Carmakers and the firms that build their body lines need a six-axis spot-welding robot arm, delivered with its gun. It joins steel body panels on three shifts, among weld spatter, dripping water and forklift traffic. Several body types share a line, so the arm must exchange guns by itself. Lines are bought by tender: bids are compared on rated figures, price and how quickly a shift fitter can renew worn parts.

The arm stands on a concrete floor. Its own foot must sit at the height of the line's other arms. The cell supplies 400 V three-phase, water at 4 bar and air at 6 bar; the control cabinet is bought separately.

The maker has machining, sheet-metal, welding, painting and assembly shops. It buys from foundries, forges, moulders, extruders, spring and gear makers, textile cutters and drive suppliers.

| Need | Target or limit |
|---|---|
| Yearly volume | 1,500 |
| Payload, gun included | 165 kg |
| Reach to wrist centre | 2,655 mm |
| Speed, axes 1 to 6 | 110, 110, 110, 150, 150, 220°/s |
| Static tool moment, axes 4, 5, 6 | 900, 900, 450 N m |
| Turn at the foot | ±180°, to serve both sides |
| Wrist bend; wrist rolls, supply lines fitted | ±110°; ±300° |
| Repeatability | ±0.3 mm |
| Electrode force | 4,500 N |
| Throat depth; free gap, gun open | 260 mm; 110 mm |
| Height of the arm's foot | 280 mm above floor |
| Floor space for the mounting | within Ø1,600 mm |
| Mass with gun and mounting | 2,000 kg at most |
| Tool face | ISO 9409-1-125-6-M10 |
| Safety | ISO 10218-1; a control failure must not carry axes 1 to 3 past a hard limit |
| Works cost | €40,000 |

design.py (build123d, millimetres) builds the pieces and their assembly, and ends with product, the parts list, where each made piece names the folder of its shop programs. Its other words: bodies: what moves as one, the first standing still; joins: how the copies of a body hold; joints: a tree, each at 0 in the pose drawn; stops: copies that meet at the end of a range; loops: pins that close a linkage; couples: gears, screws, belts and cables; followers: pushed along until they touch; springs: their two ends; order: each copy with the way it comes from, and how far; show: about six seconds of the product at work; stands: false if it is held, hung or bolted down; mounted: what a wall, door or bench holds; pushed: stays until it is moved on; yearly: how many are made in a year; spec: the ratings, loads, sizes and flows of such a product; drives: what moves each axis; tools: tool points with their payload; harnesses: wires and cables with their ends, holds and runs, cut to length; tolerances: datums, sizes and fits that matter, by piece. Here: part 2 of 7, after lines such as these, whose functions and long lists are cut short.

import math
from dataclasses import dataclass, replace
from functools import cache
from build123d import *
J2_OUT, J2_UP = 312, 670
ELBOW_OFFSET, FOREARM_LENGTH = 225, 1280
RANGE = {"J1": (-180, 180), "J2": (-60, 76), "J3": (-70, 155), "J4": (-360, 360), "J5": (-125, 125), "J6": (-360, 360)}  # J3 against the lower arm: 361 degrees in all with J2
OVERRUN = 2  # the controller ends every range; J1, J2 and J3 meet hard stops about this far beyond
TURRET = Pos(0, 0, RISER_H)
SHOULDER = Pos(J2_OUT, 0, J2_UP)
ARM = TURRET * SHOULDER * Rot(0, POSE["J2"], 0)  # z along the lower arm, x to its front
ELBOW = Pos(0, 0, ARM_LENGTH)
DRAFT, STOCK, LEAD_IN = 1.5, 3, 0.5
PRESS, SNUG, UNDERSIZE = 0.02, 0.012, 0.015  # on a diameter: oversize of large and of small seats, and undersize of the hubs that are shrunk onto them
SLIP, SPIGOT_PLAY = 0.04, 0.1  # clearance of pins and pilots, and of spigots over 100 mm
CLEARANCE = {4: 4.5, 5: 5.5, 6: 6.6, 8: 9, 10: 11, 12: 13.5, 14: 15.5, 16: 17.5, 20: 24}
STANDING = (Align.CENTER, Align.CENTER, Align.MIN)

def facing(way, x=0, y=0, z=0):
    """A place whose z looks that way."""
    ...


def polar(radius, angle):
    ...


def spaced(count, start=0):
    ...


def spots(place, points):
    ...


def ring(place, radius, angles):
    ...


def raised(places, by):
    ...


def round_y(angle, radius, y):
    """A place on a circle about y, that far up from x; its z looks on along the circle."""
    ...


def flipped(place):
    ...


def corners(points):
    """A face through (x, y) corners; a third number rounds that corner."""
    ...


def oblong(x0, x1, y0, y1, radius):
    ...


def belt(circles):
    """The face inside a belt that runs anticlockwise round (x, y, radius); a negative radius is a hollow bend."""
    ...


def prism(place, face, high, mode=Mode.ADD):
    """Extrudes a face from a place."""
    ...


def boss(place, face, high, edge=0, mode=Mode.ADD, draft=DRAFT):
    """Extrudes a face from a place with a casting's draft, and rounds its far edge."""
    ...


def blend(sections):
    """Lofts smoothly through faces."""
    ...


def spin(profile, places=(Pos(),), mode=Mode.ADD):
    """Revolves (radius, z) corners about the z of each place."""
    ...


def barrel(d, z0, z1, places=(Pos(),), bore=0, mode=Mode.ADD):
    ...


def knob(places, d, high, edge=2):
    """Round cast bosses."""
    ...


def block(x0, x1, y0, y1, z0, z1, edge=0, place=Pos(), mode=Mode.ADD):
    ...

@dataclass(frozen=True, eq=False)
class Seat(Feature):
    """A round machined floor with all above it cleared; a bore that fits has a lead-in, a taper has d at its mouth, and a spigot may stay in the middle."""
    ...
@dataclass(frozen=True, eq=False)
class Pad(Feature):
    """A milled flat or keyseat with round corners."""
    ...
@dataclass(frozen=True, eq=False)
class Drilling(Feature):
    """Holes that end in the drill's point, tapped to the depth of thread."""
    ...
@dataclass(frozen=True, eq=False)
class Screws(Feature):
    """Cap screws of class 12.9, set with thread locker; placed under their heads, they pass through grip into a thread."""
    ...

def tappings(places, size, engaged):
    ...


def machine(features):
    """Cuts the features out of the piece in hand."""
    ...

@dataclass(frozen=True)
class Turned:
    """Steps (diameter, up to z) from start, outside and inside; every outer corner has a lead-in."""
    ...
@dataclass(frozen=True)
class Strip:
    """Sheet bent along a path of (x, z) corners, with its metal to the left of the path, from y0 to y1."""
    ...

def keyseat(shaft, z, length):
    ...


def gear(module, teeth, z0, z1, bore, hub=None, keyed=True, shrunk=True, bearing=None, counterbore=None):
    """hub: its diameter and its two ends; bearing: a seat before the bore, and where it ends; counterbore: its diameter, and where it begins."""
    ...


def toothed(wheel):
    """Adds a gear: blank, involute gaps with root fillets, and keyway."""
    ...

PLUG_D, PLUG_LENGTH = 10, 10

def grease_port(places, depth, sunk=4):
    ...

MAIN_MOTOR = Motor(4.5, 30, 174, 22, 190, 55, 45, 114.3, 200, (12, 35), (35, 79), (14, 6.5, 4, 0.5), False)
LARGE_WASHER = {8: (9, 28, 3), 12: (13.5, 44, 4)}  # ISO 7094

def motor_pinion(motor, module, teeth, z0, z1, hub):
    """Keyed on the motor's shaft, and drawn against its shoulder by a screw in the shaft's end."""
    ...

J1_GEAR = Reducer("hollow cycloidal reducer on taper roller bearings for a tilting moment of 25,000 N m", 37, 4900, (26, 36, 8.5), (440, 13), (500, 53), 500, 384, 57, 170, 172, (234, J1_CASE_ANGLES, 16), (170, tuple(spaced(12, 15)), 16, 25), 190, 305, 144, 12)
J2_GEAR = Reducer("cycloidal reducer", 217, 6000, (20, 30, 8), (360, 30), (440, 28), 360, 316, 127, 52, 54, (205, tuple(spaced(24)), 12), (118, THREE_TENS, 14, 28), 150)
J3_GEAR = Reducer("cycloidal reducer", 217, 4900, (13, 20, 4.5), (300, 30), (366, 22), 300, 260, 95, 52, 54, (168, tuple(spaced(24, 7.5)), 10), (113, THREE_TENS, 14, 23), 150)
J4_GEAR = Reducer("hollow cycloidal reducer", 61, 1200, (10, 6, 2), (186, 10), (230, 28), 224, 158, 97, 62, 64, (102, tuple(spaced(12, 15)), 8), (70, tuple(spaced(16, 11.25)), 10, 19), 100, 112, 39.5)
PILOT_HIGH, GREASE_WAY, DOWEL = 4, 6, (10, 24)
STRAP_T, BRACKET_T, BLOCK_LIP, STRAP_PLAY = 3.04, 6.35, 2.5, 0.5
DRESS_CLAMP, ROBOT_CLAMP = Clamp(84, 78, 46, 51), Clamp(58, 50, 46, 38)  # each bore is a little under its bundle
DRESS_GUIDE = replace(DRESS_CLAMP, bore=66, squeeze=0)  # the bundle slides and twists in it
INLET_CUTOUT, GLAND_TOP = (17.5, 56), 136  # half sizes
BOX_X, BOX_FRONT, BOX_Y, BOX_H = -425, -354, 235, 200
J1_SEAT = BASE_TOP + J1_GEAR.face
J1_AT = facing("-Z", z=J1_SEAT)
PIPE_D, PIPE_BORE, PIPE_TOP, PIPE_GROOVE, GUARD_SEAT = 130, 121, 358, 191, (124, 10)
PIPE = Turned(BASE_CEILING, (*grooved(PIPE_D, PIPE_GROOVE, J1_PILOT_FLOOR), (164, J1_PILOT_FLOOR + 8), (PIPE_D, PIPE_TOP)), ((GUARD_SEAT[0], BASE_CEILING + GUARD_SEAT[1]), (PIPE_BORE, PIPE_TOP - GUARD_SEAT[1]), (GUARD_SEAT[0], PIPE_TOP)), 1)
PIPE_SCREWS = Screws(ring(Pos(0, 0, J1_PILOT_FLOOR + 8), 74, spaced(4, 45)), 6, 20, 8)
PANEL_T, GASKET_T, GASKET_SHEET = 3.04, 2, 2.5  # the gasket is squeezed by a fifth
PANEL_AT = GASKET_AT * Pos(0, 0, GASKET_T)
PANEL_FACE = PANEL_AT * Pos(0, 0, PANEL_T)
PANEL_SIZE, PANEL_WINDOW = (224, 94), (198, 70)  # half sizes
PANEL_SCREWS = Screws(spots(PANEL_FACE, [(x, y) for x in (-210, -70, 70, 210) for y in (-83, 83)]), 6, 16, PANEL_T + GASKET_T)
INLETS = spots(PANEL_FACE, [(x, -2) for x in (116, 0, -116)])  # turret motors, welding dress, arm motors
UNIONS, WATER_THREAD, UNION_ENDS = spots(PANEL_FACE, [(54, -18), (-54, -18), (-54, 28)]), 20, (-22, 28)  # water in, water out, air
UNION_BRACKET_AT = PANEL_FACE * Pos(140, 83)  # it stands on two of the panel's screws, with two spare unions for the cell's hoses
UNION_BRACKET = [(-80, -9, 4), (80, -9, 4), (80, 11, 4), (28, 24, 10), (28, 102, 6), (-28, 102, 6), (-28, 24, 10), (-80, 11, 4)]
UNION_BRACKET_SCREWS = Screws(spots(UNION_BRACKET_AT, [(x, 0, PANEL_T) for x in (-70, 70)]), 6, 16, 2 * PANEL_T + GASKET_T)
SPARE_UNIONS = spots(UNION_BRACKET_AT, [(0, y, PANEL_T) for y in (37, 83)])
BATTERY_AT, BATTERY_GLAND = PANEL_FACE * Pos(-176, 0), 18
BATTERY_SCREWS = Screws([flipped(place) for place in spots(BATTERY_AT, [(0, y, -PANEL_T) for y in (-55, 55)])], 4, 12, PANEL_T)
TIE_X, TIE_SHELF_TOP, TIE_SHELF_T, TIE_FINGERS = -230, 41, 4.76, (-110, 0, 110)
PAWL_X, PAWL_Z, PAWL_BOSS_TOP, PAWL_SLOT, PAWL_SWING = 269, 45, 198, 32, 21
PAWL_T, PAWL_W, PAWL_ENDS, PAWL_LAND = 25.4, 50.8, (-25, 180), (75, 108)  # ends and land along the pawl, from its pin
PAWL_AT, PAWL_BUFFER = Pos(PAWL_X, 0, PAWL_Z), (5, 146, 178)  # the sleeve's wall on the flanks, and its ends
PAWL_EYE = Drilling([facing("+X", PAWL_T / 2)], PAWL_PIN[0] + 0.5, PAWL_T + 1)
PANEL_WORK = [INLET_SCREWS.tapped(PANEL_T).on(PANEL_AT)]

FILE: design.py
def make_connector_panel():
    here = lambda places: [PANEL_FACE.inverse() * place for place in places]
    with BuildPart() as panel:
        with BuildSketch():
            RectangleRounded(2 * PANEL_SIZE[0], 2 * PANEL_SIZE[1], 8)
            with Locations(here(INLETS)):
                RectangleRounded(2 * INLET_CUTOUT[0], 2 * INLET_CUTOUT[1], 3, mode=Mode.SUBTRACT)
            with Locations(here([*UNIONS, BATTERY_AT])):
                Circle(WATER_THREAD / 2 + 0.5, mode=Mode.SUBTRACT)
        extrude(amount=PANEL_T)
        machine([screws.clear().on(PANEL_AT) for screws in (PANEL_SCREWS, BATTERY_SCREWS)] + PANEL_WORK)
    return panel.part


def make_tie_shelf():
    """Each finger has a head that keeps its tie on."""
    panel, root, half = BOX_X - GASKET_T, TIE_X - 24, TIE_FINGERS[-1] + 24
    finger = [(root, 10, 3), (TIE_X + 10, 10), (TIE_X + 14, 15, 2), (TIE_X + 22, 15, 3)]
    fingers = [(x, y + side * wide, *radius) for y in TIE_FINGERS for side in (-1, 1) for x, wide, *radius in finger[::-side]]
    with BuildPart() as shelf:
        prism(Pos(), corners([(panel, -half - 20), (root, -half, 5), *fingers, (root, half, 5), (panel, half + 20)]), TIE_SHELF_T)
    return shelf.part


@cache
def make_water_inlet():
    with BuildPart() as union:
        with BuildSketch():
            RegularPolygon(15, 6, major_radius=False)
        extrude(amount=10)
        Turned(UNION_ENDS[0], ((WATER_THREAD, UNION_ENDS[1]),)).revolve()
        Hole(4)
    return union.part


def make_union_bracket():
    with BuildPart() as bracket:
        prism(Pos(), corners(UNION_BRACKET), PANEL_T)
        machine([feature.on(UNION_BRACKET_AT) for feature in (UNION_BRACKET_SCREWS.clear(), Drilling(SPARE_UNIONS, WATER_THREAD + 1, PANEL_T + 1))])
    return bracket.part


def make_purge_elbow():
    with BuildPart() as elbow:
        Turned(-PLUG_LENGTH, ((PLUG_D, 0), (22, 32)), lead=1).revolve()
        spin([(0, 0), (8, 0), (8, 16), (12, 16), (12, 32, 3), (0, 32)], [facing("-X", z=18)])
    return elbow.part


def make_stop_pawl():
    with BuildPart() as pawl:
        block(-PAWL_T / 2, PAWL_T / 2, -PAWL_W / 2, PAWL_W / 2, *PAWL_ENDS)
        machine([PAWL_EYE])
    return pawl.part


def make_pawl_buffer():
    wall, start, end = PAWL_BUFFER
    with BuildPart() as sleeve:
        with BuildSketch(Plane.XY.offset(start)):
            RectangleRounded(PAWL_T + 4, PAWL_W + 2 * wall, 2)
            Rectangle(PAWL_T, PAWL_W, mode=Mode.SUBTRACT)
        extrude(amount=end - start)
    return sleeve.part


def make_battery_case():
    with BuildPart() as case:
        block(-22, 22, -70, 70, 0, 72, 4)
        block(-24, 24, -72, 72, 66, 80, 3)
        barrel(WATER_THREAD, -BATTERY_GLAND, 0)
        machine([BATTERY_SCREWS.threads().on(BATTERY_AT)])
    return case.part


def make_cable_pipe():
    with BuildPart() as pipe:
        PIPE.revolve()
        machine([PIPE_SCREWS.clear()])
    return pipe.part


@cache
def make_edge_guard():
    """Keeps the cables off the pipe's steel edge."""
    bore, seat = PIPE_BORE / 2, (GUARD_SEAT[0] - SPIGOT_PLAY) / 2
    with BuildPart() as guard:
        spin([(bore, -GUARD_SEAT[1]), (seat, -GUARD_SEAT[1]), (seat, 0), (PIPE_D / 2 - 0.3, 0), (PIPE_D / 2 - 0.3, 4), (bore, 4, 3)])
    return guard.part


CENTRE_GEAR_Z, J1_MOTOR_Z, J1_MOTOR_ANGLE = 302, 390, 80
CENTRE_GEAR = gear(3, 117, 0, 24, 142, keyed=False)
J1_PINION = motor_pinion(MAIN_MOTOR, 3, 25, J1_MOTOR_Z - CENTRE_GEAR_Z - CENTRE_GEAR.z1 - 2, J1_MOTOR_Z - CENTRE_GEAR_Z + 2, 54)
J1_CENTRES = CENTRE_GEAR.module * (CENTRE_GEAR.teeth + J1_PINION.teeth) / 2
CENTRE_GEAR_AT = Pos(0, 0, CENTRE_GEAR_Z)
CENTRE_GEAR_SCREWS = Screws(ring(CENTRE_GEAR_AT * Pos(0, 0, 15), 80, spaced(8)), 6, 25, 15)
J1_MOTOR_BOSS = Pos(*polar(J1_CENTRES, J1_MOTOR_ANGLE), J1_MOTOR_Z)
J1_MOTOR_AT = flipped(J1_MOTOR_BOSS) * Rot(0, 0, 180)
LIFTING_HOLES = tappings(ring(Pos(0, 0, CENTRE_GEAR.z1), 130, spaced(4)), 8, CENTRE_GEAR.z1)
CENTRE_GEAR_WORK = [LIFTING_HOLES] + [feature.on(CENTRE_GEAR_AT) for feature in (CENTRE_GEAR_SCREWS.sunk(10), CENTRE_GEAR_SCREWS.clear())]


def make_centre_gear():
    with BuildPart() as wheel:
        toothed(CENTRE_GEAR)
        machine(CENTRE_GEAR_WORK)
    return wheel.part


@cache
def make_gear(wheel):
    with BuildPart() as spur:
        toothed(wheel)
    return spur.part


# ---------------------------------------------------------------- turret and J2

TURRET_R, TURRET_FLANGE, SKIRT, SHELF_UNDER, SHELF_TOP = 275, 298, 16, 334, 358
BALANCER_Y, TRUNNION_X, TRUNNION_Z = -107, -350, 646
CHEEK_IN, CHEEK_T = 165, 33  # the cheeks' inner faces from the balancer's plane, and their wall
CHEEK_OUT = CHEEK_IN + CHEEK_T + 5
NEAR_FACE, FAR_FACE = BALANCER_Y - CHEEK_OUT, BALANCER_Y + CHEEK_OUT
SHOULDER_R, J2_SEAT, NUT_RING_T = 225, -8, 15.88
J2_AT = SHOULDER * facing("-Y", y=J2_SEAT)
J2_MOTOR_AT = SHOULDER * facing("-Y", y=FAR_FACE) * Rot(0, 0, 180)
J1_CASE_SCREWS = Screws([flipped(place) for place in raised(J1_GEAR.case_ring(J1_AT), -34)], 16, 60, 34)
J2_CASE_SCREWS = Screws([flipped(place) for place in raised(J2_GEAR.case_ring(J2_AT), -88)], 12, 130, 88 + J2_GEAR.flange[1])

NEAR_CHEEK = [(TRUNNION_X, TRUNNION_Z, 64), (-322, 566, 22), (-330, 440, -52), (-292, SHELF_UNDER + 14, 12), (110, SHELF_UNDER + 14, 12), (106, 418, 14), (66, 448, -14), (14, 498, 36)]
FAR_CHEEK = [(TRUNNION_X, TRUNNION_Z, 64), (-330, 440, -52), (-292, SHELF_UNDER + 14, 12), (210, SHELF_UNDER + 14, 12), (210, 760, 20), (-316, 762, 20)]
CABLE_WINDOW = (-190, 10, SHELF_TOP + 6, 545)  # in the far cheek
SHELF = [(-306, NEAR_FACE + 9, 14), (128, NEAR_FACE + 9, 20), (255, -165, 80), (348, -40, 20), (348, 88, 14), (150, 88), (128, 110), (128, -NEAR_FACE - 9, 20), (-306, -NEAR_FACE - 9, 14)]
STOP_ANGLE, STOP_R, STOP_Y = -41, 268, -92
STOP_WEB = [(326, 346, 12), (350, 346, 12), (358, 381, 22), (532, 449, 14), (539, 472, 12), (470, 532, 12), (326, 480, 12)]
STOP_HORN = [(STOP_ANGLE, 298, -124), (-48, 293, -118), (-58, 282, -82), (-70, 277, -38), (-84, 280, -9)]  # it swells out of the web toward the bumper: angle round J2, outer radius, near side
SHOULDER_RIB = [(SHELF_TOP - 2, 16, -132), (SHELF_TOP + 10, 11, -118), (390, 10, -90), (416, 9.5, -62), (440, 9, -50)]  # z, half thickness, near edge
CHEEK_WEB = [(SHELF_TOP - 2, 14, 52), (SHELF_TOP + 12, 10, 28), (392, 9, 12), (416, 8, 4)]  # it runs from the near cheek out into the shelf: z, half thickness, reach
SHELF_WEB = [(TURRET_FLANGE - 2, 14, 271), (TURRET_FLANGE + 12, 9, 266), (SHELF_UNDER - 9, 11, 275), (SHELF_UNDER + 2, 19, 292)]  # z, half thickness, outer radius
BUMPER = (50, 16)
HORN_BACK = Pos(165, -47, 247) * Rot(0, 135, 0)  # where the rear bumper meets the lower arm's horn
J2_STOPS = [SHOULDER * round_y(STOP_ANGLE, STOP_R, STOP_Y), SHOULDER * Rot(0, RANGE["J2"][0] - OVERRUN, 0) * HORN_BACK * Pos(0, 0, -BUMPER[1])]
# The rear bumper stands on a tube, against an ear that is cast on the shoulder. The tube bears the drive's 47 kN without harm;
# in an overrun it folds at about 130 kN, takes up 3.9 kJ in 30 mm, and is then renewed
CRUSH_D, CRUSH_WALL, CRUSH_LONG, CRUSH_PILOT = 50.8, 4.763, 48, 5
CRUSH_AT = J2_STOPS[1] * Pos(0, 0, -CRUSH_LONG)
REAR_EAR = [(-29, -24, 70, 24), (0, -30, 122, 46), (45, -20, 132, 68), (110, 42, 122, 82), (185, 42, 116, 82)]  # down from the tube's axis: near side, far side, depth
EAR_PADS = [(-8, -4, 6), (-8, -28, 8), (44, -50, 8), (44, -4, 6)]  # the vise grips the ear by two flats, the far one level with the shoulder
BUMPER_SCREWS = Screws(raised(J2_STOPS[:1], 3), 6, 16, 3)
CRUSH_SCREW = Screws(raised(J2_STOPS[1:], BUMPER_SCREWS.grip), 6, 60, BUMPER_SCREWS.grip + CRUSH_LONG - CRUSH_PILOT)
LUG_SUNK, LUG_SIZE, LUG_FOOT, LUG_NOSE = 22, (110, 25.4, 63.5), 32, 38  # J1's stop lug, let into the turret's skirt so that its ends take the blow
LUG_AT = facing("-Z", -PAWL_X, 0, J1_SEAT - SKIRT + LUG_SUNK) * Rot(0, 0, 90)
LUG_SCREWS = Screws(spots(LUG_AT, [(x, 0, LUG_FOOT - 13) for x in (-40, 40)]), 12, 40, LUG_FOOT - 13)

TRUNNIONS = [facing("-Y", TRUNNION_X, NEAR_FACE, TRUNNION_Z), facing("+Y", TRUNNION_X, FAR_FACE, TRUNNION_Z)]
PIVOT_BEARING = (35, 55, 20, 25)  # spherical plain bearing GE 35 to ISO 12240-1
BARREL_BOSS, CRANK = 161, 240  # the faces of the balancer's bosses; its pin behind J2
PIVOT_SHOULDER = BARREL_BOSS + (PIVOT_BEARING[3] - PIVOT_BEARING[2]) / 2 - CHEEK_OUT
PIN_D, CAP_T = 50, 12
TRUNNION = Turned(PIVOT_SHOULDER - PIVOT_BEARING[3] - 1, ((PIVOT_BEARING[0] - SLIP, PIVOT_SHOULDER), (PIN_D - SLIP, 0), (95, CAP_T)), lead=1)
BLANKING_SCREWS = Screws(ring(Pos(0, 0, CAP_T - 3), 17, spaced(4)), 5, 8, 0)  # they keep the puller's threads clean


def cap_screws(places):
    return Screws([spot for place in places for spot in ring(place * Pos(0, 0, CAP_T - 8), 36, spaced(4, 45))], 8, 20, CAP_T - 8)


def tie_screws(places):
    return Screws([flipped(spot) for place in places for spot in spots(place, [(30, -16), (30, 16)])], 6, 16, STRAP_T)


POCKET_LONG, POCKET_WIDE, POCKET_HIGH, POCKET_T = 132, 177.8, 88.9, 9.53  # of S355: the wall sees 240 MPa when the dressed robot is lifted at 2 g
POCKETS = [Pos(x, 0, 336) * Rot(0, 0, side) * facing("-Y", y=NEAR_FACE) for side in (0, 180) for x in (60, -236)]  # a pair for each tine
POCKET_SCREWS = Screws([spot for place in POCKETS for spot in spots(place, [(x, -8, POCKET_T) for x in (-28, 28)])], 12, 35, POCKET_T)

CABLE_PLATE_AT = facing("-Y", y=NEAR_FACE)
CABLE_PLATE = [(-4, 404, 8), (172, 392, 8), (172, 512, 8), (70, 530), (42, 584, 8), (-8, 572, 8)]
CABLE_PLATE_SCREWS = Screws(spots(CABLE_PLATE_AT, [(14, 422, BRACKET_T), (80, 412, BRACKET_T)]), 10, 25, BRACKET_T)
TURRET_DRESS_CLAMP = CABLE_PLATE_AT * Pos(36, 506, BRACKET_T) * Rot(0, 0, -76)
TURRET_ROBOT_CLAMP = flipped(CABLE_PLATE_AT * Pos(146, 452)) * Rot(0, 0, -90)
# Two guides keep the bundles from J1 clear of the balancer: the welding dress round the outside of the far cheek, the arm's cables ahead of the front plate
TURRET_GUIDES = {"dress guide": Pos(-235, 195, SHELF_TOP) * Rot(0, 0, 90), "guide": Pos(28, -140, SHELF_TOP)}
TIE_BRACKET = Strip(STRAP_T, ((-STRAP_T, -70), (-STRAP_T, 0), (45, 0)), -30, 30)
TIE_BRACKETS = [Location(Plane((-246, NEAR_FACE - STRAP_T, 468), (0, 0, 1), (0, 1, 0))), Location(Plane((-290, FAR_FACE + STRAP_T, 745), (1, 0, 0), (0, -1, 0))), Location(Plane((-246, FAR_FACE + STRAP_T, 452), (0, 0, 1), (0, -1, 0)))]
TIE_BRACKET_SCREWS = tie_screws(TIE_BRACKETS)
PIPE_SEAL_AT = facing("-Z", z=SHELF_TOP - 14)
DOG_AT = Rot(0, 0, 11) * facing("-Z", TURRET_R - 11, 0, J1_SEAT - SKIRT)
DOG_T = 9.53  # the dog shows a switch of the cell where J1 stands
DOG_SCREWS = Screws(spots(DOG_AT, [(0, y, DOG_T) for y in (-11, 11)]), 8, 25, DOG_T)
TERMINAL_PLATE_AT = Pos(-130, FAR_FACE, 740)
TERMINAL_PLATE_SCREWS = Screws([facing("+Y", -130 + x, FAR_FACE + 10, 752) for x in (-45, 45)], 8, 25, 10)
TURRET_PLUGS = [Pos(-110, -110, SHELF_TOP - 1), Pos(110, -110, SHELF_TOP - 1), *ring(SHOULDER * facing("+Y", y=FAR_FACE - 6), 138, (90, 270))]

DRAIN_HOLES = Drilling([Pos(x, y, SHELF_TOP) for x, y in ((-280, -180), (-270, 190), (292, -70), (186, -206))], 9, SHELF_TOP - SHELF_UNDER + 1)
TURRET_SIDE_HOLES = tappings([facing("-Y", x, NEAR_FACE + 1, 505) for x in (-158, -108)] + [facing("-Y", 40, BALANCER_Y + CHEEK_IN, 735)], 10, CHEEK_T + 4)
TURRET_WORK = [
    DRAIN_HOLES,
    TURRET_SIDE_HOLES,
    Seat([J1_AT], J1_GEAR.flange[0] + 4),
    Seat(raised([J1_AT], -J1_GEAR.spigot[1] - 1), J1_GEAR.spigot[0], J1_GEAR.spigot[1] + 1, fit=True),
    Pad([J1_MOTOR_BOSS], 200, 200),
    Seat(raised([J1_MOTOR_BOSS], -10), MAIN_MOTOR.spigot, 10, fit=True),
    Seat([PIPE_SEAL_AT], 160, 14, fit=True),
    Seat([facing("-Z", z=SHELF_TOP + 1)], PIPE_D + 4, 15),
    Seat(J1_CASE_SCREWS.places, 34, SHELF_TOP - TURRET_FLANGE + 4),
    J1_CASE_SCREWS.clear(),
    MAIN_MOTOR.screws(J1_MOTOR_AT).tapped(),
    DOG_SCREWS.tapped(),
    Seat([J2_AT], 446),
    Seat(raised([J2_AT], -J2_GEAR.spigot[1] - 1), J2_GEAR.spigot[0], J2_GEAR.spigot[1] + 1, fit=True),
    Seat([flipped(J2_MOTOR_AT)], 256),
    Seat(raised([flipped(J2_MOTOR_AT)], -36), MAIN_MOTOR.spigot, 36, fit=True),
    J2_CASE_SCREWS.sunk(14),
    replace(J2_CASE_SCREWS, grip=88).clear(),
    MAIN_MOTOR.screws(J2_MOTOR_AT).tapped(),
    Seat(TRUNNIONS, 116),
    Seat(raised(TRUNNIONS, CHEEK_IN - CHEEK_OUT - 1), PIN_D, CHEEK_OUT - CHEEK_IN + 1, fit=True),
    cap_screws(TRUNNIONS).tapped(),
    Pad(POCKETS, 130, 90),
    Pad([CABLE_PLATE_AT * Pos(48, 415)], 116, 44),
    Seat(raised(TIE_BRACKET_SCREWS.places, -STRAP_T) + raised(TERMINAL_PLATE_SCREWS.places, -10), 30),
    POCKET_SCREWS.tapped(),
    CABLE_PLATE_SCREWS.tapped(),
    TIE_BRACKET_SCREWS.tapped(),
    TERMINAL_PLATE_SCREWS.tapped(),
    BUMPER_SCREWS.tapped(),
    CRUSH_SCREW.tapped(),
    *(DRESS_GUIDE.screws(place).tapped() for place in TURRET_GUIDES.values()),
    Pad([LUG_AT], LUG_SIZE[0] + 0.4, LUG_SIZE[1] + 14, LUG_SUNK + 1, 7),
    LUG_SCREWS.tapped(),
    Drilling([SHOULDER * facing("+Y", -CRANK, FAR_FACE - 6)], 24, CHEEK_T),  # for the key of the eye pin's end screw, with the arm upright
    *grease_port(TURRET_PLUGS, 32),
]


@cache
def turret_casting():
    near, far = facing("-Y", y=BALANCER_Y - CHEEK_IN), facing("+Y", y=BALANCER_Y + CHEEK_IN)
    from_behind = lambda circles: belt([(x, -z, r) for x, z, r in circles[::-1]])
    with BuildPart() as casting:
        spin([(0, J1_SEAT - STOCK), (254, J1_SEAT - STOCK), (255, J1_SEAT - SKIRT), (TURRET_R, J1_SEAT - SKIRT), (TURRET_R - 1, TURRET_FLANGE + 2, 5), (210, TURRET_FLANGE + 2, 8), (206, SHELF_UNDER + 4), (0, SHELF_UNDER + 4)])
        boss(Pos(0, 0, SHELF_UNDER), corners(SHELF), SHELF_TOP - SHELF_UNDER, 6)
        for angle in (0, 135, 180, 210, 240, 255, 300, 330):  # flared webs under the shelf
            blend([Rot(0, 0, angle) * Pos(0, 0, z) * oblong(196, out, -half, half, 7) for z, half, out in SHELF_WEB])
        boss(J1_MOTOR_BOSS * Pos(0, 0, -60), oblong(-94, 94, -94, 94, 24), 60 + STOCK, 2)
        knob([flipped(J1_MOTOR_BOSS) * Pos(0, 0, 58)], 124, 62, 8)
        boss(Pos(-PAWL_X, 0, J1_SEAT - SKIRT), oblong(-19, 13, -92, 92, 8), TURRET_FLANGE - J1_SEAT + SKIRT + 8, 4)
        boss(near, belt(NEAR_CHEEK), CHEEK_T, 9)
        boss(facing("-Y", y=NEAR_FACE + 7), oblong(-178, -87, 484, 533, 12), 6, 2)
        boss(far, from_behind(FAR_CHEEK), CHEEK_T - 1, 9)
        boss(near, corners([(-270, 385, 14), (-20, 385, 14), (-20, 470, 14), (-270, 445, 14)]), 14, 5, Mode.SUBTRACT)
        boss(near, corners([(-296, 528, 14), (-50, 528, 8), (-290, 650, 14)]), 18, 5, Mode.SUBTRACT)
        boss(far, oblong(-280, 66, -715, -570, 20), 18, 5, Mode.SUBTRACT)
        prism(facing("-Y", y=FAR_FACE), oblong(*CABLE_WINDOW, 40), 40, Mode.SUBTRACT)
        spin([(0, SHELF_TOP), (108, SHELF_TOP), (108, 470, 60), (0, 470)], mode=Mode.SUBTRACT)  # room over the cable pipe
        barrel(90, -101, STOCK, [J1_MOTOR_BOSS], mode=Mode.SUBTRACT)  # room for the pinion
        boss(facing("+Y", y=J2_SEAT + 1), from_behind([(J2_OUT, J2_UP, SHOULDER_R), (140, SHELF_UNDER + 22, 18), (326, SHELF_UNDER + 22, 18), (392, 400, -44)]), FAR_FACE - 6 - J2_SEAT, 9)
        knob([J2_AT * Pos(0, 0, -4)], 440, 4 + STOCK)
        boss(facing("+Y", y=J2_SEAT + 2), corners([(x, -z, r) for x, z, r in STOP_WEB[::-1]]), 52, 9)
        blend([SHOULDER * round_y(angle, 0, 0) * oblong(SHOULDER_R + 9, out, side, 30, 14) for angle, out, side in STOP_HORN])
        blend([CRUSH_AT * Location(Plane.YZ.offset(down)) * corners([(y0, 0, 3), (y0, -deep, 16), (y1, -deep, 16), (y1, 0, 3)]) for down, y0, y1, deep in REAR_EAR])
        knob([CRUSH_AT], 40, CRUSH_PILOT, 1)
        prism(CRUSH_AT * facing("-Y", y=138), corners(EAR_PADS), 170)
        boss(facing("+Y", y=J2_SEAT + 3), oblong(316, 359, -906, -870, 6), 46, 3)  # for J2's zero mark
        blend([Pos(258, 0, z) * oblong(-half, half, edge, 6, 8) for z, half, edge in SHOULDER_RIB])
        blend([Pos(0, 0, z) * belt([(112, NEAR_FACE + 26, half), (112 + reach, NEAR_FACE + 26 + reach, half - 2)]) for z, half, reach in CHEEK_WEB])
        boss(facing("-Y", y=FAR_FACE), corners([(140, 372, 10), (318, 372, 10), (346, 448, 10), (236, 456), (166, 498), (114, 580, 9)]), 84, 6, Mode.SUBTRACT)
        knob(raised([flipped(J2_MOTOR_AT)], -8), 244, 8 + STOCK)
        knob(raised(TRUNNIONS, -8), 104, 8 + STOCK)
        knob(raised(TIE_BRACKET_SCREWS.places, -STRAP_T - 8) + raised(TERMINAL_PLATE_SCREWS.places, -18), 22, 8 + STOCK)
        for place in POCKETS:
            boss(place * Pos(0, 0, -44), oblong(-58, 58, -38, 38, 10), 44 + STOCK, 2)
        boss(CABLE_PLATE_AT * Pos(48, 415, -16), oblong(-52, 52, -17, 17, 10), 16 + STOCK, 2)
        spin([(0, J1_SEAT - STOCK), (217, J1_SEAT - STOCK), (216, J1_SEAT + 11), (195.5, J1_SEAT + 11), (195, J1_SEAT + 27, 4), (185, J1_SEAT + 36, 4), (184, SHELF_UNDER - 4, 8), (63, SHELF_UNDER - 4), (63, SHELF_TOP + 10), (0, SHELF_TOP + 10)], mode=Mode.SUBTRACT)
        spin([(0, STOCK), (177, STOCK), (175, -76, 10), (53, -76), (53, -110), (0, -110)], [J2_AT], Mode.SUBTRACT)
    return casting.part


def make_turret():
    with BuildPart() as turret:
        add(turret_casting())
        machine(TURRET_WORK)
    return turret.part


def nut_ring_work(unit):
    """J2's ring has two more threads, for a mastering gauge."""
    top = Pos(0, 0, NUT_RING_T)
    return [tappings(unit.case_ring(top), unit.case_bolts[2], NUT_RING_T)] + [tappings(ring(top, unit.case_bolts[0], (-20.5, -24.5)), 5, NUT_RING_T)] * (unit is J2_GEAR)


@cache
def make_nut_ring(unit):
    """The tapped ring that draws a reducer's flange onto its housing."""
    with BuildPart() as nut_ring:
        barrel(unit.flange[0], 0, NUT_RING_T, bore=unit.body + 10)
        machine(nut_ring_work(unit))
    return nut_ring.part


POCKET_WORK = [Pad([Pos(0, -8, POCKET_WIDE - POCKET_T - 1)], 96, 34, POCKET_T + 2, 17), Drilling([facing("-Z", x, -8) for x in (-28, 28)], CLEARANCE[12], POCKET_T + 1)]


@cache
def make_fork_pocket():
    with BuildPart() as pocket:
        with BuildSketch(Plane.YZ):
            with Locations((0, POCKET_WIDE / 2)):
                RectangleRounded(POCKET_HIGH, POCKET_WIDE, 2 * POCKET_T)
                RectangleRounded(POCKET_HIGH - 2 * POCKET_T, POCKET_WIDE - 2 * POCKET_T, POCKET_T, mode=Mode.SUBTRACT)
        extrude(amount=POCKET_LONG / 2, both=True)
        machine(POCKET_WORK)
    return pocket.part


CABLE_PLATE_WORK = [feature.on(CABLE_PLATE_AT) for feature in (CABLE_PLATE_SCREWS.clear(), DRESS_CLAMP.screws(TURRET_DRESS_CLAMP).tapped(BRACKET_T), ROBOT_CLAMP.screws(TURRET_ROBOT_CLAMP).tapped(BRACKET_T))]


def make_turret_cable_plate():
    with BuildPart() as plate:
        prism(Pos(), corners(CABLE_PLATE), BRACKET_T)
        machine(CABLE_PLATE_WORK)
    return plate.part


@cache
def make_tie_bracket():
    with BuildPart() as bracket:
        TIE_BRACKET.fold()
        block(-10, 10, -8, 8, -26, -20, mode=Mode.SUBTRACT)
        machine([replace(TIE_BRACKET_SCREWS, places=TIE_BRACKET_SCREWS.places[:2]).clear().on(TIE_BRACKETS[0])])
    return bracket.part


def make_index_dog():
    with BuildPart() as dog:
        prism(Pos(), corners([(-11, -22, 9), (24, -22, 9), (122, -6, 4), (122, 6, 4), (24, 22, 9), (-11, 22, 9)]), DOG_T)
        machine([DOG_SCREWS.clear().on(DOG_AT)])
    return dog.part


STOP_LUG_WORK = [Pad([Pos(side * (LUG_NOSE / 2 + 25), 0, LUG_FOOT) for side in (-1, 1)], 50, LUG_SIZE[1] + 22, LUG_SIZE[2] - LUG_FOOT + 1), LUG_SCREWS.sunk(14).on(LUG_AT), LUG_SCREWS.clear().on(LUG_AT)]


def make_crush_tube():
    with BuildPart() as tube:
        barrel(CRUSH_D, 0, CRUSH_LONG, bore=CRUSH_D - 2 * CRUSH_WALL)
    return tube.part


def make_stop_lug():
    with BuildPart() as lug:
        Box(*LUG_SIZE, align=STANDING)
        machine(STOP_LUG_WORK)
    return lug.part


@cache
def make_bumper():
    with BuildPart() as bumper:
        spin([(3.3, 0), (BUMPER[0] / 2, 0), (BUMPER[0] / 2, BUMPER[1], 5), (7, BUMPER[1]), (7, 3), (3.3, 3)])
    return bumper.part


def make_terminal_plate():
    with BuildPart() as plate:
        block(-68, 68, 0, 10, 0, 96, 2)
        block(-20, 48, -26, 2, 50, 82, 3)
        block(-58, -30, -14, 2, 48, 92, 3)
        barrel(12, 0, 5, [facing("-Y", x, -25, z) for x in (-8, 36) for z in (58, 74)])
        barrel(8, 0, 3, [facing("-Y", x, 0, z) for x, z in ((-63, 36), (-22, 30), (20, 30), (60, 36), (60, 88))])
        machine([TERMINAL_PLATE_SCREWS.clear().on(TERMINAL_PLATE_AT)])
    return plate.part


CAP_WORK = [cap_screws([Pos()]).sunk(9), cap_screws([Pos()]).clear(), tappings([Pos(0, 0, CAP_T)], 10, 14)]
TRUNNION_WORK = [*CAP_WORK, BLANKING_SCREWS.sunk(4), BLANKING_SCREWS.tapped()]


@cache
def make_trunnion():
    with BuildPart() as trunnion:
        TRUNNION.revolve()
        machine(TRUNNION_WORK)
    return trunnion.part


# ---------------------------------------------------------------- lower arm

ARM_PARTING, ARM_SIDE, ARM_WALL = -228, -266, 11
ARM_PAD = ARM_SIDE - 4
HUB_R, HUB_FACE, HUB_WEB = 186, J2_SEAT - J2_GEAR.face, 45
HEAD_R, J3_SEAT, HEAD_WEB = 148, -95, 45
HEAD_FACE = J3_SEAT - J3_GEAR.face

ARM_ROWS = [  # along the arm: rear, front, cable side, inner side, corner radius
    (40, -168, 170, -244, -146, 14),
    (130, -146, 180, -250, -143, 18),
    (215, -100, 185, -260, -141, 24),
    (305, -70, 186, ARM_SIDE, -140, 28),
    (420, -68, 186, ARM_SIDE, -140, 28),
    (530, -74, 183, ARM_SIDE, -142, 28),
    (640, -84, 178, ARM_SIDE, -146, 28),
    (745, -96, 172, ARM_SIDE, -152, 28),
    (835, -108, 165, ARM_SIDE, -170, 28),
    (915, -120, 157, ARM_SIDE, -192, 26),
    (990, -130, 148, -263, -197, 22),
    (1060, -134, 136, -258, -198, 18),
]
LOBE_R, LOBE_FACE = 56, -234  # it carries the balancer's pin
HORN_ROWS = [(-142, (259, 200), (197, 164)), (-184, (258, 201), (199, 165)), (-216, (222, 214), (190, 170))]  # y, its point, and the hollow of its flank
HORN_TIP = [(150, -232, 8), (180, -262, 8), (243, -203, 6), (186, -155, 5)]  # meets the turret's bumpers just past both ends of J2's range
J3_BLOCK, J3_STOP_R, J3_STOP_Y = (37, 64), 220, -134  # the two ends of the elbow's stop block; each has a bumper
J3_LUGS = [(end + limit + side * (OVERRUN + math.degrees(BUMPER[1] / J3_STOP_R) - 0.7), side) for end, limit, side in zip(J3_BLOCK, RANGE["J3"], (-1, 1))]  # the faces that they meet
TROUGH_X, TROUGH_W, TROUGH_FLOOR, TROUGH_FROM, TROUGH_TO = 58, 112, -222, 250, 770  # the motor cables lie in it
CORE_HOLES = (400, 660)
J2_OUTPUT_AT, J3_OUTPUT_AT = facing("-Y", y=J2_SEAT), ELBOW * facing("-Y", y=J3_SEAT) * Rot(0, 0, 33)
J2_CARRIER_SCREWS = J2_GEAR.carrier_screws(J2_OUTPUT_AT, HUB_WEB, 70)
J3_CARRIER_SCREWS = J3_GEAR.carrier_screws(J3_OUTPUT_AT, HEAD_WEB, 65)
EYE_PIN_AT = facing("-Y", -CRANK, LOBE_FACE)

ARM_FACE = facing("-Y", y=ARM_PAD)  # x to the front, y along the arm
COVER_T = 1.9
ARM_COVER = (-24, 140, 436, 646)
ARM_COVER_SCREWS = Screws(spots(ARM_FACE, [(x, u, COVER_T) for x in (-12, 128) for u in (452, 630)]), 6, 12, COVER_T)
BRIDGE_AT = ARM_FACE * Pos(0, 408)
BRIDGE_HIGH = 34.4
BRIDGE = Strip(BRACKET_T, ((-74, 0), (-28, 0), (-28, BRIDGE_HIGH), (134, BRIDGE_HIGH), (134, 0), (176, 0)), -24, 24)
BRIDGE_SCREWS = Screws(spots(BRIDGE_AT, [(x, 8, BRIDGE.thick) for x in (-56, 161)]), 10, 20, BRIDGE.thick)
HOOD_AT = ARM_FACE * Pos(0, 690)
HOOD = Strip(STRAP_T, ((-36, 0), (0, 0), (0, 54), (108, 54), (108, 0), (174, 0)), -40, 40)
HOOD_SCREWS = Screws(spots(HOOD_AT, [(x, -8, HOOD.thick) for x in (-22, 156)]), 10, 20, HOOD.thick)
DRESS_PLATE = [(-114, 650, 8), (-62, 650, 8), (-48, 745), (0, 770, 8), (0, 836), (-12, 868, 8), (-158, 838, 8), (-146, 780, 8)]
DRESS_PLATE_SCREWS = Screws(spots(ARM_FACE, [(-18, u, BRACKET_T) for u in (782, 804)]), 8, 20, BRACKET_T)
ARM_DRESS_CLAMPS = [BRIDGE_AT * Pos(53, 0, BRIDGE_HIGH + BRIDGE.thick), ARM_FACE * Pos(-80, 826, BRACKET_T) * Rot(0, 0, 12)]
ARM_ROBOT_CLAMPS = [facing("-Y", TROUGH_X, TROUGH_FLOOR, 320), ARM_FACE * Pos(56, 866)]
ARM_SPARE_HOLES = spots(ARM_FACE, [(128, 919), (97, 826), (120, 826), (97, 800), (120, 800), (-58, 923), (130, 348), (130, 372)])

ARM_STUDS = [
    *(place for screws in (ARM_COVER_SCREWS, BRIDGE_SCREWS, HOOD_SCREWS, DRESS_PLATE_SCREWS) for place in raised(screws.places, -screws.grip)),
    *ARM_SPARE_HOLES,
]
ARM_DRAIN_HOLES = Drilling([facing("+Y", TROUGH_X, -140, along) for along in (278, *CORE_HOLES, 745)], 9, 84)
LOWER_ARM_WORK = [
    ARM_DRAIN_HOLES,
    Seat([facing("+Y", y=HUB_FACE)], 340),
    Seat([facing("+Y", y=HUB_FACE - PILOT_HIGH - 1)], J2_GEAR.pilot, PILOT_HIGH + 1, fit=True),
    Seat([ELBOW * facing("+Y", y=HEAD_FACE)], 304, 8),
    Seat([ELBOW * facing("+Y", y=HEAD_FACE - PILOT_HIGH - 1)], J3_GEAR.pilot, PILOT_HIGH + 1, fit=True),
    Seat([facing("-Y", y=HUB_FACE - HUB_WEB)], 266, spigot=206),
    Seat([ELBOW * facing("-Y", y=HEAD_FACE - HEAD_WEB)], 254, spigot=198),
    J2_CARRIER_SCREWS.clear(),
    J3_CARRIER_SCREWS.clear(),
    Seat([EYE_PIN_AT], 104),
    Seat(raised([EYE_PIN_AT], -98), PIN_D, 98, fit=True),
    cap_screws([EYE_PIN_AT]).tapped(),
    Seat(ARM_STUDS, 34),
    Pad(ARM_ROBOT_CLAMPS, 112, 60),
    *(screws.tapped() for screws in (ARM_COVER_SCREWS, BRIDGE_SCREWS, HOOD_SCREWS, DRESS_PLATE_SCREWS, *map(ROBOT_CLAMP.screws, ARM_ROBOT_CLAMPS))),
    tappings(ARM_SPARE_HOLES, 8, 10),
    tappings(ring(facing("-Y", y=-258), 172, (-10, -93)), 10, 14),
    tappings([Rot(0, 174, 0) * Pos(0, -205, HUB_R)], 10, 14),
]


def arm_beam(rows, wall=0):
    """The box beam, or the room inside it, lofted through sections that lean in from the parting."""
    sections = []
    for along, rear, front, near, far, radius in rows:
        rear, front, near, far, radius = rear + wall, front - wall, near + wall, far - wall, radius - wall
        lean = lambda y: abs(y - ARM_PARTING) * math.tan(math.radians(2 * DRAFT))
        outline = [(rear, ARM_PARTING), (rear + lean(near), near, radius), (front - lean(near), near, radius), (front, ARM_PARTING), (front - lean(far), far, radius), (rear + lean(far), far, radius)]
        sections.append(Pos(0, 0, along) * corners(outline))
    with BuildPart(mode=Mode.PRIVATE) as beam:
        loft(sections)
    return beam.part


def trough(wall, mode):
    half = TROUGH_W / 2 + 4 + wall
    boss(facing("+Y", TROUGH_X, ARM_SIDE - 10), oblong(-half, half, -TROUGH_TO - wall, -TROUGH_FROM + wall, 24 + wall), TROUGH_FLOOR + 3 - ARM_SIDE + 10 + wall, 3 + wall, mode)


@cache
def lower_arm_room():
    with BuildPart() as room:
        add(arm_beam(ARM_ROWS, ARM_WALL))
        block(-200, 200, -300, -100, 105, 1000, mode=Mode.INTERSECT)
        for place, radius in ((Pos(), HUB_R - 12), (ELBOW, HEAD_R - 2)):
            barrel(2 * radius, 100, 300, [place * facing("-Y")], mode=Mode.SUBTRACT)
        trough(ARM_WALL, Mode.SUBTRACT)
        barrel(60, -30, 2, [facing("-Y", TROUGH_X, TROUGH_FLOOR + 3, along) for along in CORE_HOLES])
    return room.part


@cache
def lower_arm_casting():
    hub, head = facing("-Y"), ELBOW * facing("-Y")
    hub_floor, head_floor = HUB_WEB - HUB_FACE, HEAD_WEB - HEAD_FACE
    with BuildPart() as casting:
        add(arm_beam(ARM_ROWS))
        spin([(0, -HUB_FACE - STOCK), (164, -HUB_FACE - STOCK), (165, 2 - HUB_FACE), (HUB_R - 3, 2 - HUB_FACE, 17), (HUB_R, -ARM_PARTING), (HUB_R - 2, 254, 16), (0, 254)], [hub])
        spin([(0, -HEAD_FACE - STOCK), (HEAD_R - 2, -HEAD_FACE - STOCK), (HEAD_R, -ARM_PARTING), (HEAD_R - 2, 268, 8), (0, 268)], [head])
        boss(facing("+Y", y=ARM_PARTING), belt([(-CRANK, 0, LOBE_R), (-40, -10, 128), (-40, 40, 128)]), 34, 8)
        knob([facing("+Y", -CRANK, ARM_PARTING)], 2 * LOBE_R - 14, 90, 10)
        knob(raised([EYE_PIN_AT], -6), 98, 6 + STOCK)
        barrel(42, -100, STOCK, [EYE_PIN_AT], mode=Mode.SUBTRACT)
        for place, face, deep in ((hub, HUB_FACE, 12), (head, HEAD_FACE, 30)):  # lightening recesses
            spin([(0, 0), (70, 0), (68, deep, 10), (0, deep)], raised([place], -face - STOCK), Mode.SUBTRACT)
        blend([facing("-Y", y=y) * corners([(140, 112), (172, 112), (*hollow, 36), (*tip, 5), (176, 272, 8), (140, 240)]) for y, tip, hollow in HORN_ROWS])
        boss(facing("+Y", y=-150), corners(HORN_TIP), 130, 2, draft=1)
        knob(ring(hub * Pos(0, 0, 230), 172, (-10, -93)), 25, 28)
        spin([(0, hub_floor + 16), (66, hub_floor + 16, 10), (84, hub_floor + 2, 10), (148, hub_floor + 2, 10), (160, 275), (0, 275)], [hub], Mode.SUBTRACT)
        spin([(0, head_floor + 2), (127, head_floor + 2), (131, head_floor + 6), (136, 275), (0, 275)], [head], Mode.SUBTRACT)
        trough(0, Mode.SUBTRACT)
        add(lower_arm_room(), mode=Mode.SUBTRACT)
        for angle, side in J3_LUGS:
            boss(ELBOW * facing("+Y", y=ARM_PARTING), corners([(*polar(radius, -angle - side * back), 8) for radius, back in ((189, 0), (244, 0), (244, 18), (189, 24))[::-side]]), 120, 3)
        knob(raised(ARM_STUDS, -30), 21, 30 + STOCK)
        for place, deep in zip(ARM_ROBOT_CLAMPS, (20, 22)):
            boss(place * Pos(0, 0, -deep), oblong(-54, 54, -26, 26, 10), deep + STOCK, 2)
    return casting.part


def make_lower_arm():
    with BuildPart() as arm:
        add(lower_arm_casting())
        machine(LOWER_ARM_WORK)
    return arm.part


def make_arm_cover():
    with BuildPart() as cover:
        prism(Pos(), oblong(*ARM_COVER, 10), COVER_T)
        machine([ARM_COVER_SCREWS.clear().on(ARM_FACE)])
    return cover.part


BRIDGE_WORK = [BRIDGE_SCREWS.clear().on(BRIDGE_AT), DRESS_CLAMP.screws(ARM_DRESS_CLAMPS[0]).tapped(BRIDGE.thick).on(BRIDGE_AT)]


def make_arm_bridge():
    with BuildPart() as bridge:
        BRIDGE.fold()
        machine(BRIDGE_WORK)
    return bridge.part


def make_arm_hood():
    with BuildPart() as hood:
        HOOD.fold()
        machine([HOOD_SCREWS.clear().on(HOOD_AT)])
    return hood.part


DRESS_PLATE_WORK = [DRESS_PLATE_SCREWS.clear().on(ARM_FACE), DRESS_CLAMP.screws(ARM_DRESS_CLAMPS[1]).tapped(BRACKET_T).on(ARM_FACE)]


def make_arm_dress_plate():
    with BuildPart() as plate:
        prism(Pos(), corners(DRESS_PLATE), BRACKET_T)
        machine(DRESS_PLATE_WORK)
    return plate.part


# ---------------------------------------------------------------- spring balancer; z runs from the trunnions to the arm's pin

PIVOT = (TURRET * Pos(TRUNNION_X, BALANCER_Y, TRUNNION_Z)).position
EYE = (ARM * Pos(-CRANK, BALANCER_Y, 0)).position
BALANCER = Location(Plane(PIVOT, (0, 1, 0), EYE - PIVOT))
ROD_OUT = (EYE - PIVOT).length
ROD = BALANCER * Pos(0, 0, ROD_OUT)  # the middle of the eye

BARREL_R, BARREL_BORE_R, BARREL_BACK, BARREL_MOUTH = 152, 141, -228, 304
FRONT_PLATE_T = 40
BARREL_SCREWS = Screws(ring(Pos(0, 0, BARREL_MOUTH + FRONT_PLATE_T - 6), 156, [corner + side for corner in spaced(4, 45) for side in (-7, 7)]), 12, 55, FRONT_PLATE_T - 6)
REAR_COVER_D, REAR_HOLE_D = 150, 100
REAR_COVER_AT = facing("-Z", z=BARREL_BACK)
REAR_COVER_SCREWS = Screws(ring(REAR_COVER_AT * Pos(0, 0, STRAP_T), 63, spaced(4)), 6, 12, STRAP_T)
BARREL_BOSSES = [facing("+X", BARREL_BOSS), facing("-X", -BARREL_BOSS)]
SPRINGS = {"Outer spring": (25.4, 270, 6), "Middle spring": (19.05, 208, 8.5), "Inner spring": (15.875, 158, 11)}  # wire, outside, active coils: 89 N/mm, 6.3 kN upright, 27 kN at full lean
SPRING_FREE, SPRING_FLOOR, SPRING_STEP, SPRING_PLAY = 570, BARREL_MOUTH + 12, 6, 3  # each spring is centred by a step at both ends
BUSH_SEAT = SPRING_FLOOR + 2 * SPRING_STEP
ROD_D = 50
WIPER = (ROD_D, 60, 5)
BUSH = Turned(BARREL_MOUTH - 50, ((64, BUSH_SEAT - 2), (66 - SLIP, BARREL_MOUTH + FRONT_PLATE_T), (104, BARREL_MOUTH + FRONT_PLATE_T + 8)), ((ROD_D, BARREL_MOUTH + FRONT_PLATE_T + 2), (WIPER[1], BARREL_MOUTH + FRONT_PLATE_T + 8)), 1)  # greased at assembly
BUSH_SCREWS = Screws(ring(Pos(0, 0, BUSH.end), 43, spaced(4)), 6, 20, 8)
EYE_R, EYE_SHANK, EYE_T = 42, 68, 50.8
ROD_SEAT, ROD_THREAD, SEAT_T = -606, 30, 14
ROD_NUT, ROD_SHOULDER = ROD_SEAT - 4, ROD_SEAT + 3 * SPRING_STEP
ROD_PROFILE = Turned(ROD_NUT - 33, ((ROD_THREAD, ROD_SEAT), (26.5, ROD_SEAT + 6), (34 - 2 * SPIGOT_PLAY, ROD_SHOULDER), (ROD_D - 0.06, -EYE_SHANK), (26.5, 6 - EYE_SHANK), (ROD_THREAD, -31)), lead=1)
LOCK_SCREW, LOCK_SCREW_AT = (8, 10), facing("+X", ROD_THREAD / 2, 0, -46)  # the eye is set on its shoulder with thread locker at 400 N m; this screw then locks it at whatever angle it stands
SPRING_SEAT = Turned(ROD_SEAT - SEAT_T, ((270, ROD_SEAT), *((round(outside - 2 * wire) - SPRING_PLAY, ROD_SEAT + n * SPRING_STEP) for n, (wire, outside, _) in enumerate(SPRINGS.values(), 1))), ((70, ROD_NUT), (34, ROD_SHOULDER)), 1)
SPRING_LENGTH = SPRING_FLOOR - ROD_OUT - ROD_SEAT
END_WASHER, EYE_PIN_END = LARGE_WASHER[12], LOBE_FACE - BALANCER_Y - PIVOT_BEARING[3] / 2
EYE_PIN = Turned(EYE_PIN_END + 0.5, ((PIVOT_BEARING[0] - SLIP, EYE_PIN_END + PIVOT_BEARING[3]), (41, EYE_PIN_END + 40.5), (PIN_D - SLIP, 0), (95, CAP_T)), lead=1)  # it ends short of the inner ring, which the washer clamps
END_SCREW = Screws([facing("-Z", z=EYE_PIN_END - END_WASHER[2])], 12, 25, END_WASHER[2] + EYE_PIN.start - EYE_PIN_END)

BARREL_WORK = [
    Seat([Pos(0, 0, BARREL_MOUTH)], 380),
    Seat([Pos(0, 0, BARREL_MOUTH - 8)], 2 * BARREL_BORE_R + 6, 8, fit=True),
    Seat([REAR_COVER_AT], 170),
    Seat(BARREL_BOSSES, 96),
    Seat(raised(BARREL_BOSSES, -PIVOT_BEARING[2]), PIVOT_BEARING[1] - 2 * PRESS, PIVOT_BEARING[2], fit=True),
    Seat(raised(BARREL_BOSSES, -32), 46, 12),
    BARREL_SCREWS.tapped(),
    REAR_COVER_SCREWS.tapped(),
    tappings(ring(REAR_COVER_AT, 64, spaced(2, 45)), 12, 17),  # jacking screws here hold the seat while the pins are drawn
]


def barrel_square():
    return oblong(-BARREL_R - 2, BARREL_R + 2, -BARREL_R - 2, BARREL_R + 2, 102)


@cache
def balancer_barrel_casting():
    with BuildPart() as casting:
        spin([(0, BARREL_BACK - STOCK), (80, BARREL_BACK - STOCK), (82, BARREL_BACK + 2), (BARREL_R, BARREL_BACK + 6, 34), (BARREL_R, BARREL_MOUTH), (0, BARREL_MOUTH)])
        loft([Pos(0, 0, BARREL_MOUTH - 130) * oblong(-146, 146, -146, 146, 140), Pos(0, 0, BARREL_MOUTH - 36) * barrel_square()], ruled=True)
        prism(Pos(0, 0, BARREL_MOUTH - 36), barrel_square(), 36 + STOCK)
        knob([Rot(0, 0, 48) * facing("-X", 10 - BARREL_R, 0, -42)], 26, 36, 4)  # blank boss
        spin([(0, BARREL_BACK - 5), (REAR_HOLE_D / 2, BARREL_BACK - 5), (REAR_HOLE_D / 2, BARREL_BACK + 16), (BARREL_BORE_R, BARREL_BACK + 18, 22), (BARREL_BORE_R, BARREL_MOUTH + 5), (0, BARREL_MOUTH + 5)], mode=Mode.SUBTRACT)
        knob(raised(BARREL_BOSSES, -23), 84, 23 + STOCK)
    return casting.part


def make_balancer_barrel():
    with BuildPart() as housing:
        add(balancer_barrel_casting())
        machine(BARREL_WORK)
    return housing.part


FRONT_PLATE_WORK = [
    Seat([facing("-Z", z=BARREL_MOUTH - 6)], 310),
    Seat([facing("-Z", z=BARREL_MOUTH)], 380, 10, spigot=2 * BARREL_BORE_R + 6 - 0.1),
    *(Seat([facing("-Z", z=SPRING_FLOOR + n * SPRING_STEP)], outside + SPRING_PLAY, 18) for n, (_, outside, _) in enumerate(SPRINGS.values())),
    Seat([Pos(0, 0, BARREL_MOUTH + FRONT_PLATE_T)], 124),
    Seat([Pos(0, 0, BUSH_SEAT - 1)], 66, BARREL_MOUTH + FRONT_PLATE_T - BUSH_SEAT + 1, fit=True),
    BARREL_SCREWS.sunk(6),
    BARREL_SCREWS.clear(),
    BUSH_SCREWS.tapped(BARREL_MOUTH + FRONT_PLATE_T - BUSH_SEAT),
]


@cache
def balancer_front_plate_casting():
    with BuildPart() as casting:
        boss(Pos(0, 0, BARREL_MOUTH - STOCK), barrel_square(), FRONT_PLATE_T + STOCK - 2, 5)
        knob([Pos(0, 0, BARREL_MOUTH + FRONT_PLATE_T - 4)], 112, 4 + STOCK)
        knob([facing("-Z", z=BARREL_MOUTH - STOCK)], 2 * BARREL_BORE_R + 12, 6)
        spin([(0, BARREL_MOUTH - 10), (134, BARREL_MOUTH - 10), (133, SPRING_FLOOR - STOCK, 4), (0, SPRING_FLOOR - STOCK)], mode=Mode.SUBTRACT)
    return casting.part


def make_balancer_front_plate():
    with BuildPart() as plate:
        add(balancer_front_plate_casting())
        machine(FRONT_PLATE_WORK)
    return plate.part


def make_balancer_cover():
    with BuildPart() as cover:
        barrel(REAR_COVER_D, 0, STRAP_T)
        machine([REAR_COVER_SCREWS.clear().on(REAR_COVER_AT)])
    return cover.part


def make_guide_bush():
    with BuildPart() as bush:
        BUSH.revolve()
        machine([BUSH_SCREWS.clear()])
    return bush.part


def make_balancer_rod():
    with BuildPart() as rod:
        ROD_PROFILE.revolve()
    return rod.part


def make_spring_seat():
    with BuildPart() as seat:
        SPRING_SEAT.revolve()
    return seat.part


EYE_AT = ROD * Rot(0, 90, 0)  # z along the pin, the shank toward +x
EYE_OUTLINE = [(0, 0, EYE_R), (EYE_SHANK + 2 - 6, -26, 6), (EYE_SHANK + 2 - 6, 26, 6)]
ROD_EYE_WORK = [
    Seat([Pos(0, 0, -PIVOT_BEARING[2] / 2)], PIVOT_BEARING[1] - 2 * PRESS, (EYE_T + PIVOT_BEARING[2]) / 2, fit=True),
    Seat([Pos(0, 0, -EYE_T / 2 - 1)], 48, (EYE_T - PIVOT_BEARING[2]) / 2 + 1),
    Pad([facing("+X", EYE_SHANK)], 80, 90),
    Drilling([facing("+X", EYE_SHANK)], ROD_THREAD, 56, 52),
    tappings(raised([LOCK_SCREW_AT], (EYE_T - ROD_THREAD) / 2), LOCK_SCREW[0], LOCK_SCREW[1] + 2).on(ROD.inverse() * EYE_AT),
]


def make_rod_eye():
    with BuildPart() as eye:
        prism(Pos(0, 0, -EYE_T / 2), belt(EYE_OUTLINE), EYE_T)
        machine(ROD_EYE_WORK)
    return eye.part


def make_eye_pin():
    with BuildPart() as pin:
        EYE_PIN.revolve()
        machine([*CAP_WORK, END_SCREW.tapped()])
    return pin.part


# ---------------------------------------------------------------- elbow housing, with J3 and the wrist's gearbox


def along(x):
    """A place on the forearm's axis whose z looks toward the wrist, with x to the cable side."""
    return Location(Plane((x, 0, ELBOW_OFFSET), (0, -1, 0), (1, 0, 0)))


ELBOW_R, ELBOW_FAR = 187, 0
GEARBOX_BACK, GEARBOX_FRONT, GEARBOX_HALF, GEAR_ROOM_D = 150, 262, 135, 142
J3_AT = facing("-Y", y=J3_SEAT)
J3_MOTOR_AT = facing("-Y", y=ELBOW_FAR)
MOTOR_BACK = {J2_GEAR: FAR_FACE - J2_SEAT, J3_GEAR: ELBOW_FAR - J3_SEAT}
J3_CASE_SCREWS = Screws([flipped(place) for k, place in enumerate(raised(J3_GEAR.case_ring(J3_AT), -74)) if k not in (1, 2)], 10, 110, 74 + J3_GEAR.flange[1])

WRIST_MODULE, WRIST_CENTRES, WHEEL_WIDE, PINION_TEETH = 2, 96, 16, 32
WHEEL_TEETH = 2 * WRIST_CENTRES // WRIST_MODULE - PINION_TEETH
WRIST_RATIO = WHEEL_TEETH / PINION_TEETH
GEAR_PLANE = {"J6": 170, "J5": 190, "J4": 210}
MOTOR_CORNER = {"J4": (-45, -90), "J5": (-135, -90), "J6": (135, 180)}  # where each motor stands round the forearm's axis, and where its sockets look
WRIST_MOTORS = {axis: along(GEARBOX_BACK) * Pos(*polar(WRIST_CENTRES, corner)) * Rot(0, 0, sockets) for axis, (corner, sockets) in MOTOR_CORNER.items()}


@dataclass(frozen=True)
class Shaft:
    """A drawn tube with a turned journal welded into each end; each has ground seats and a keyseat, and the welds are ground flush."""

    profile: Turned
    keys: tuple  # seat, middle and length
    turn: float  # where its keys look
    tube_bore: float
    collar: float = 8

    @property
    def spigot(self):
        return max(round(self.tube_bore / 2), 14)

    @property
    def work(self):
        return [keyseat(*key) for key in self.keys]

    @property
    def body(self):
        return self.profile.outside.index(max(self.profile.outside))

    @property
    def tube(self):
        """Its diameter and its two ends."""
        (_, rear), (d, front) = self.profile.outside[self.body - 1:self.body + 1]
        return d, rear + self.collar, front - self.collar

    @property
    def journals(self):
        (d, rear, front), steps, fit = self.tube, self.profile.outside, self.tube_bore - SPIGOT_PLAY
        bored = lambda end: tuple((bore, end) for bore, _ in self.profile.inside)
        return (
            Turned(self.profile.start, (*steps[:self.body], (d, rear), (fit, rear + self.spigot)), bored(rear + self.spigot), self.profile.lead),
            Turned(front - self.spigot, ((fit, front), *steps[self.body:]), bored(self.profile.end), self.profile.lead),
        )


# The three shafts lie one in another, each between two ball bearings: the J4 tube in the bearing plate and the adapter,
# the J5 tube in the J4 wheel and the wrist body, and the J6 tube in the elbow housing and the J5 tube's mitre gear.
# The J6 tube is the slenderest: it runs at 1,870 rpm and would whirl at 2,600, so it needs no steady
J4_X, ADAPTER_X, END_PLAY = 930, 898, 0.2
J4_SHOULDERS, J4_HUB_END, ADAPTER_FLOOR = (GEARBOX_FRONT + 10, ADAPTER_X - 10), GEARBOX_FRONT - 18, J4_X - J4_GEAR.spigot[1] - 1
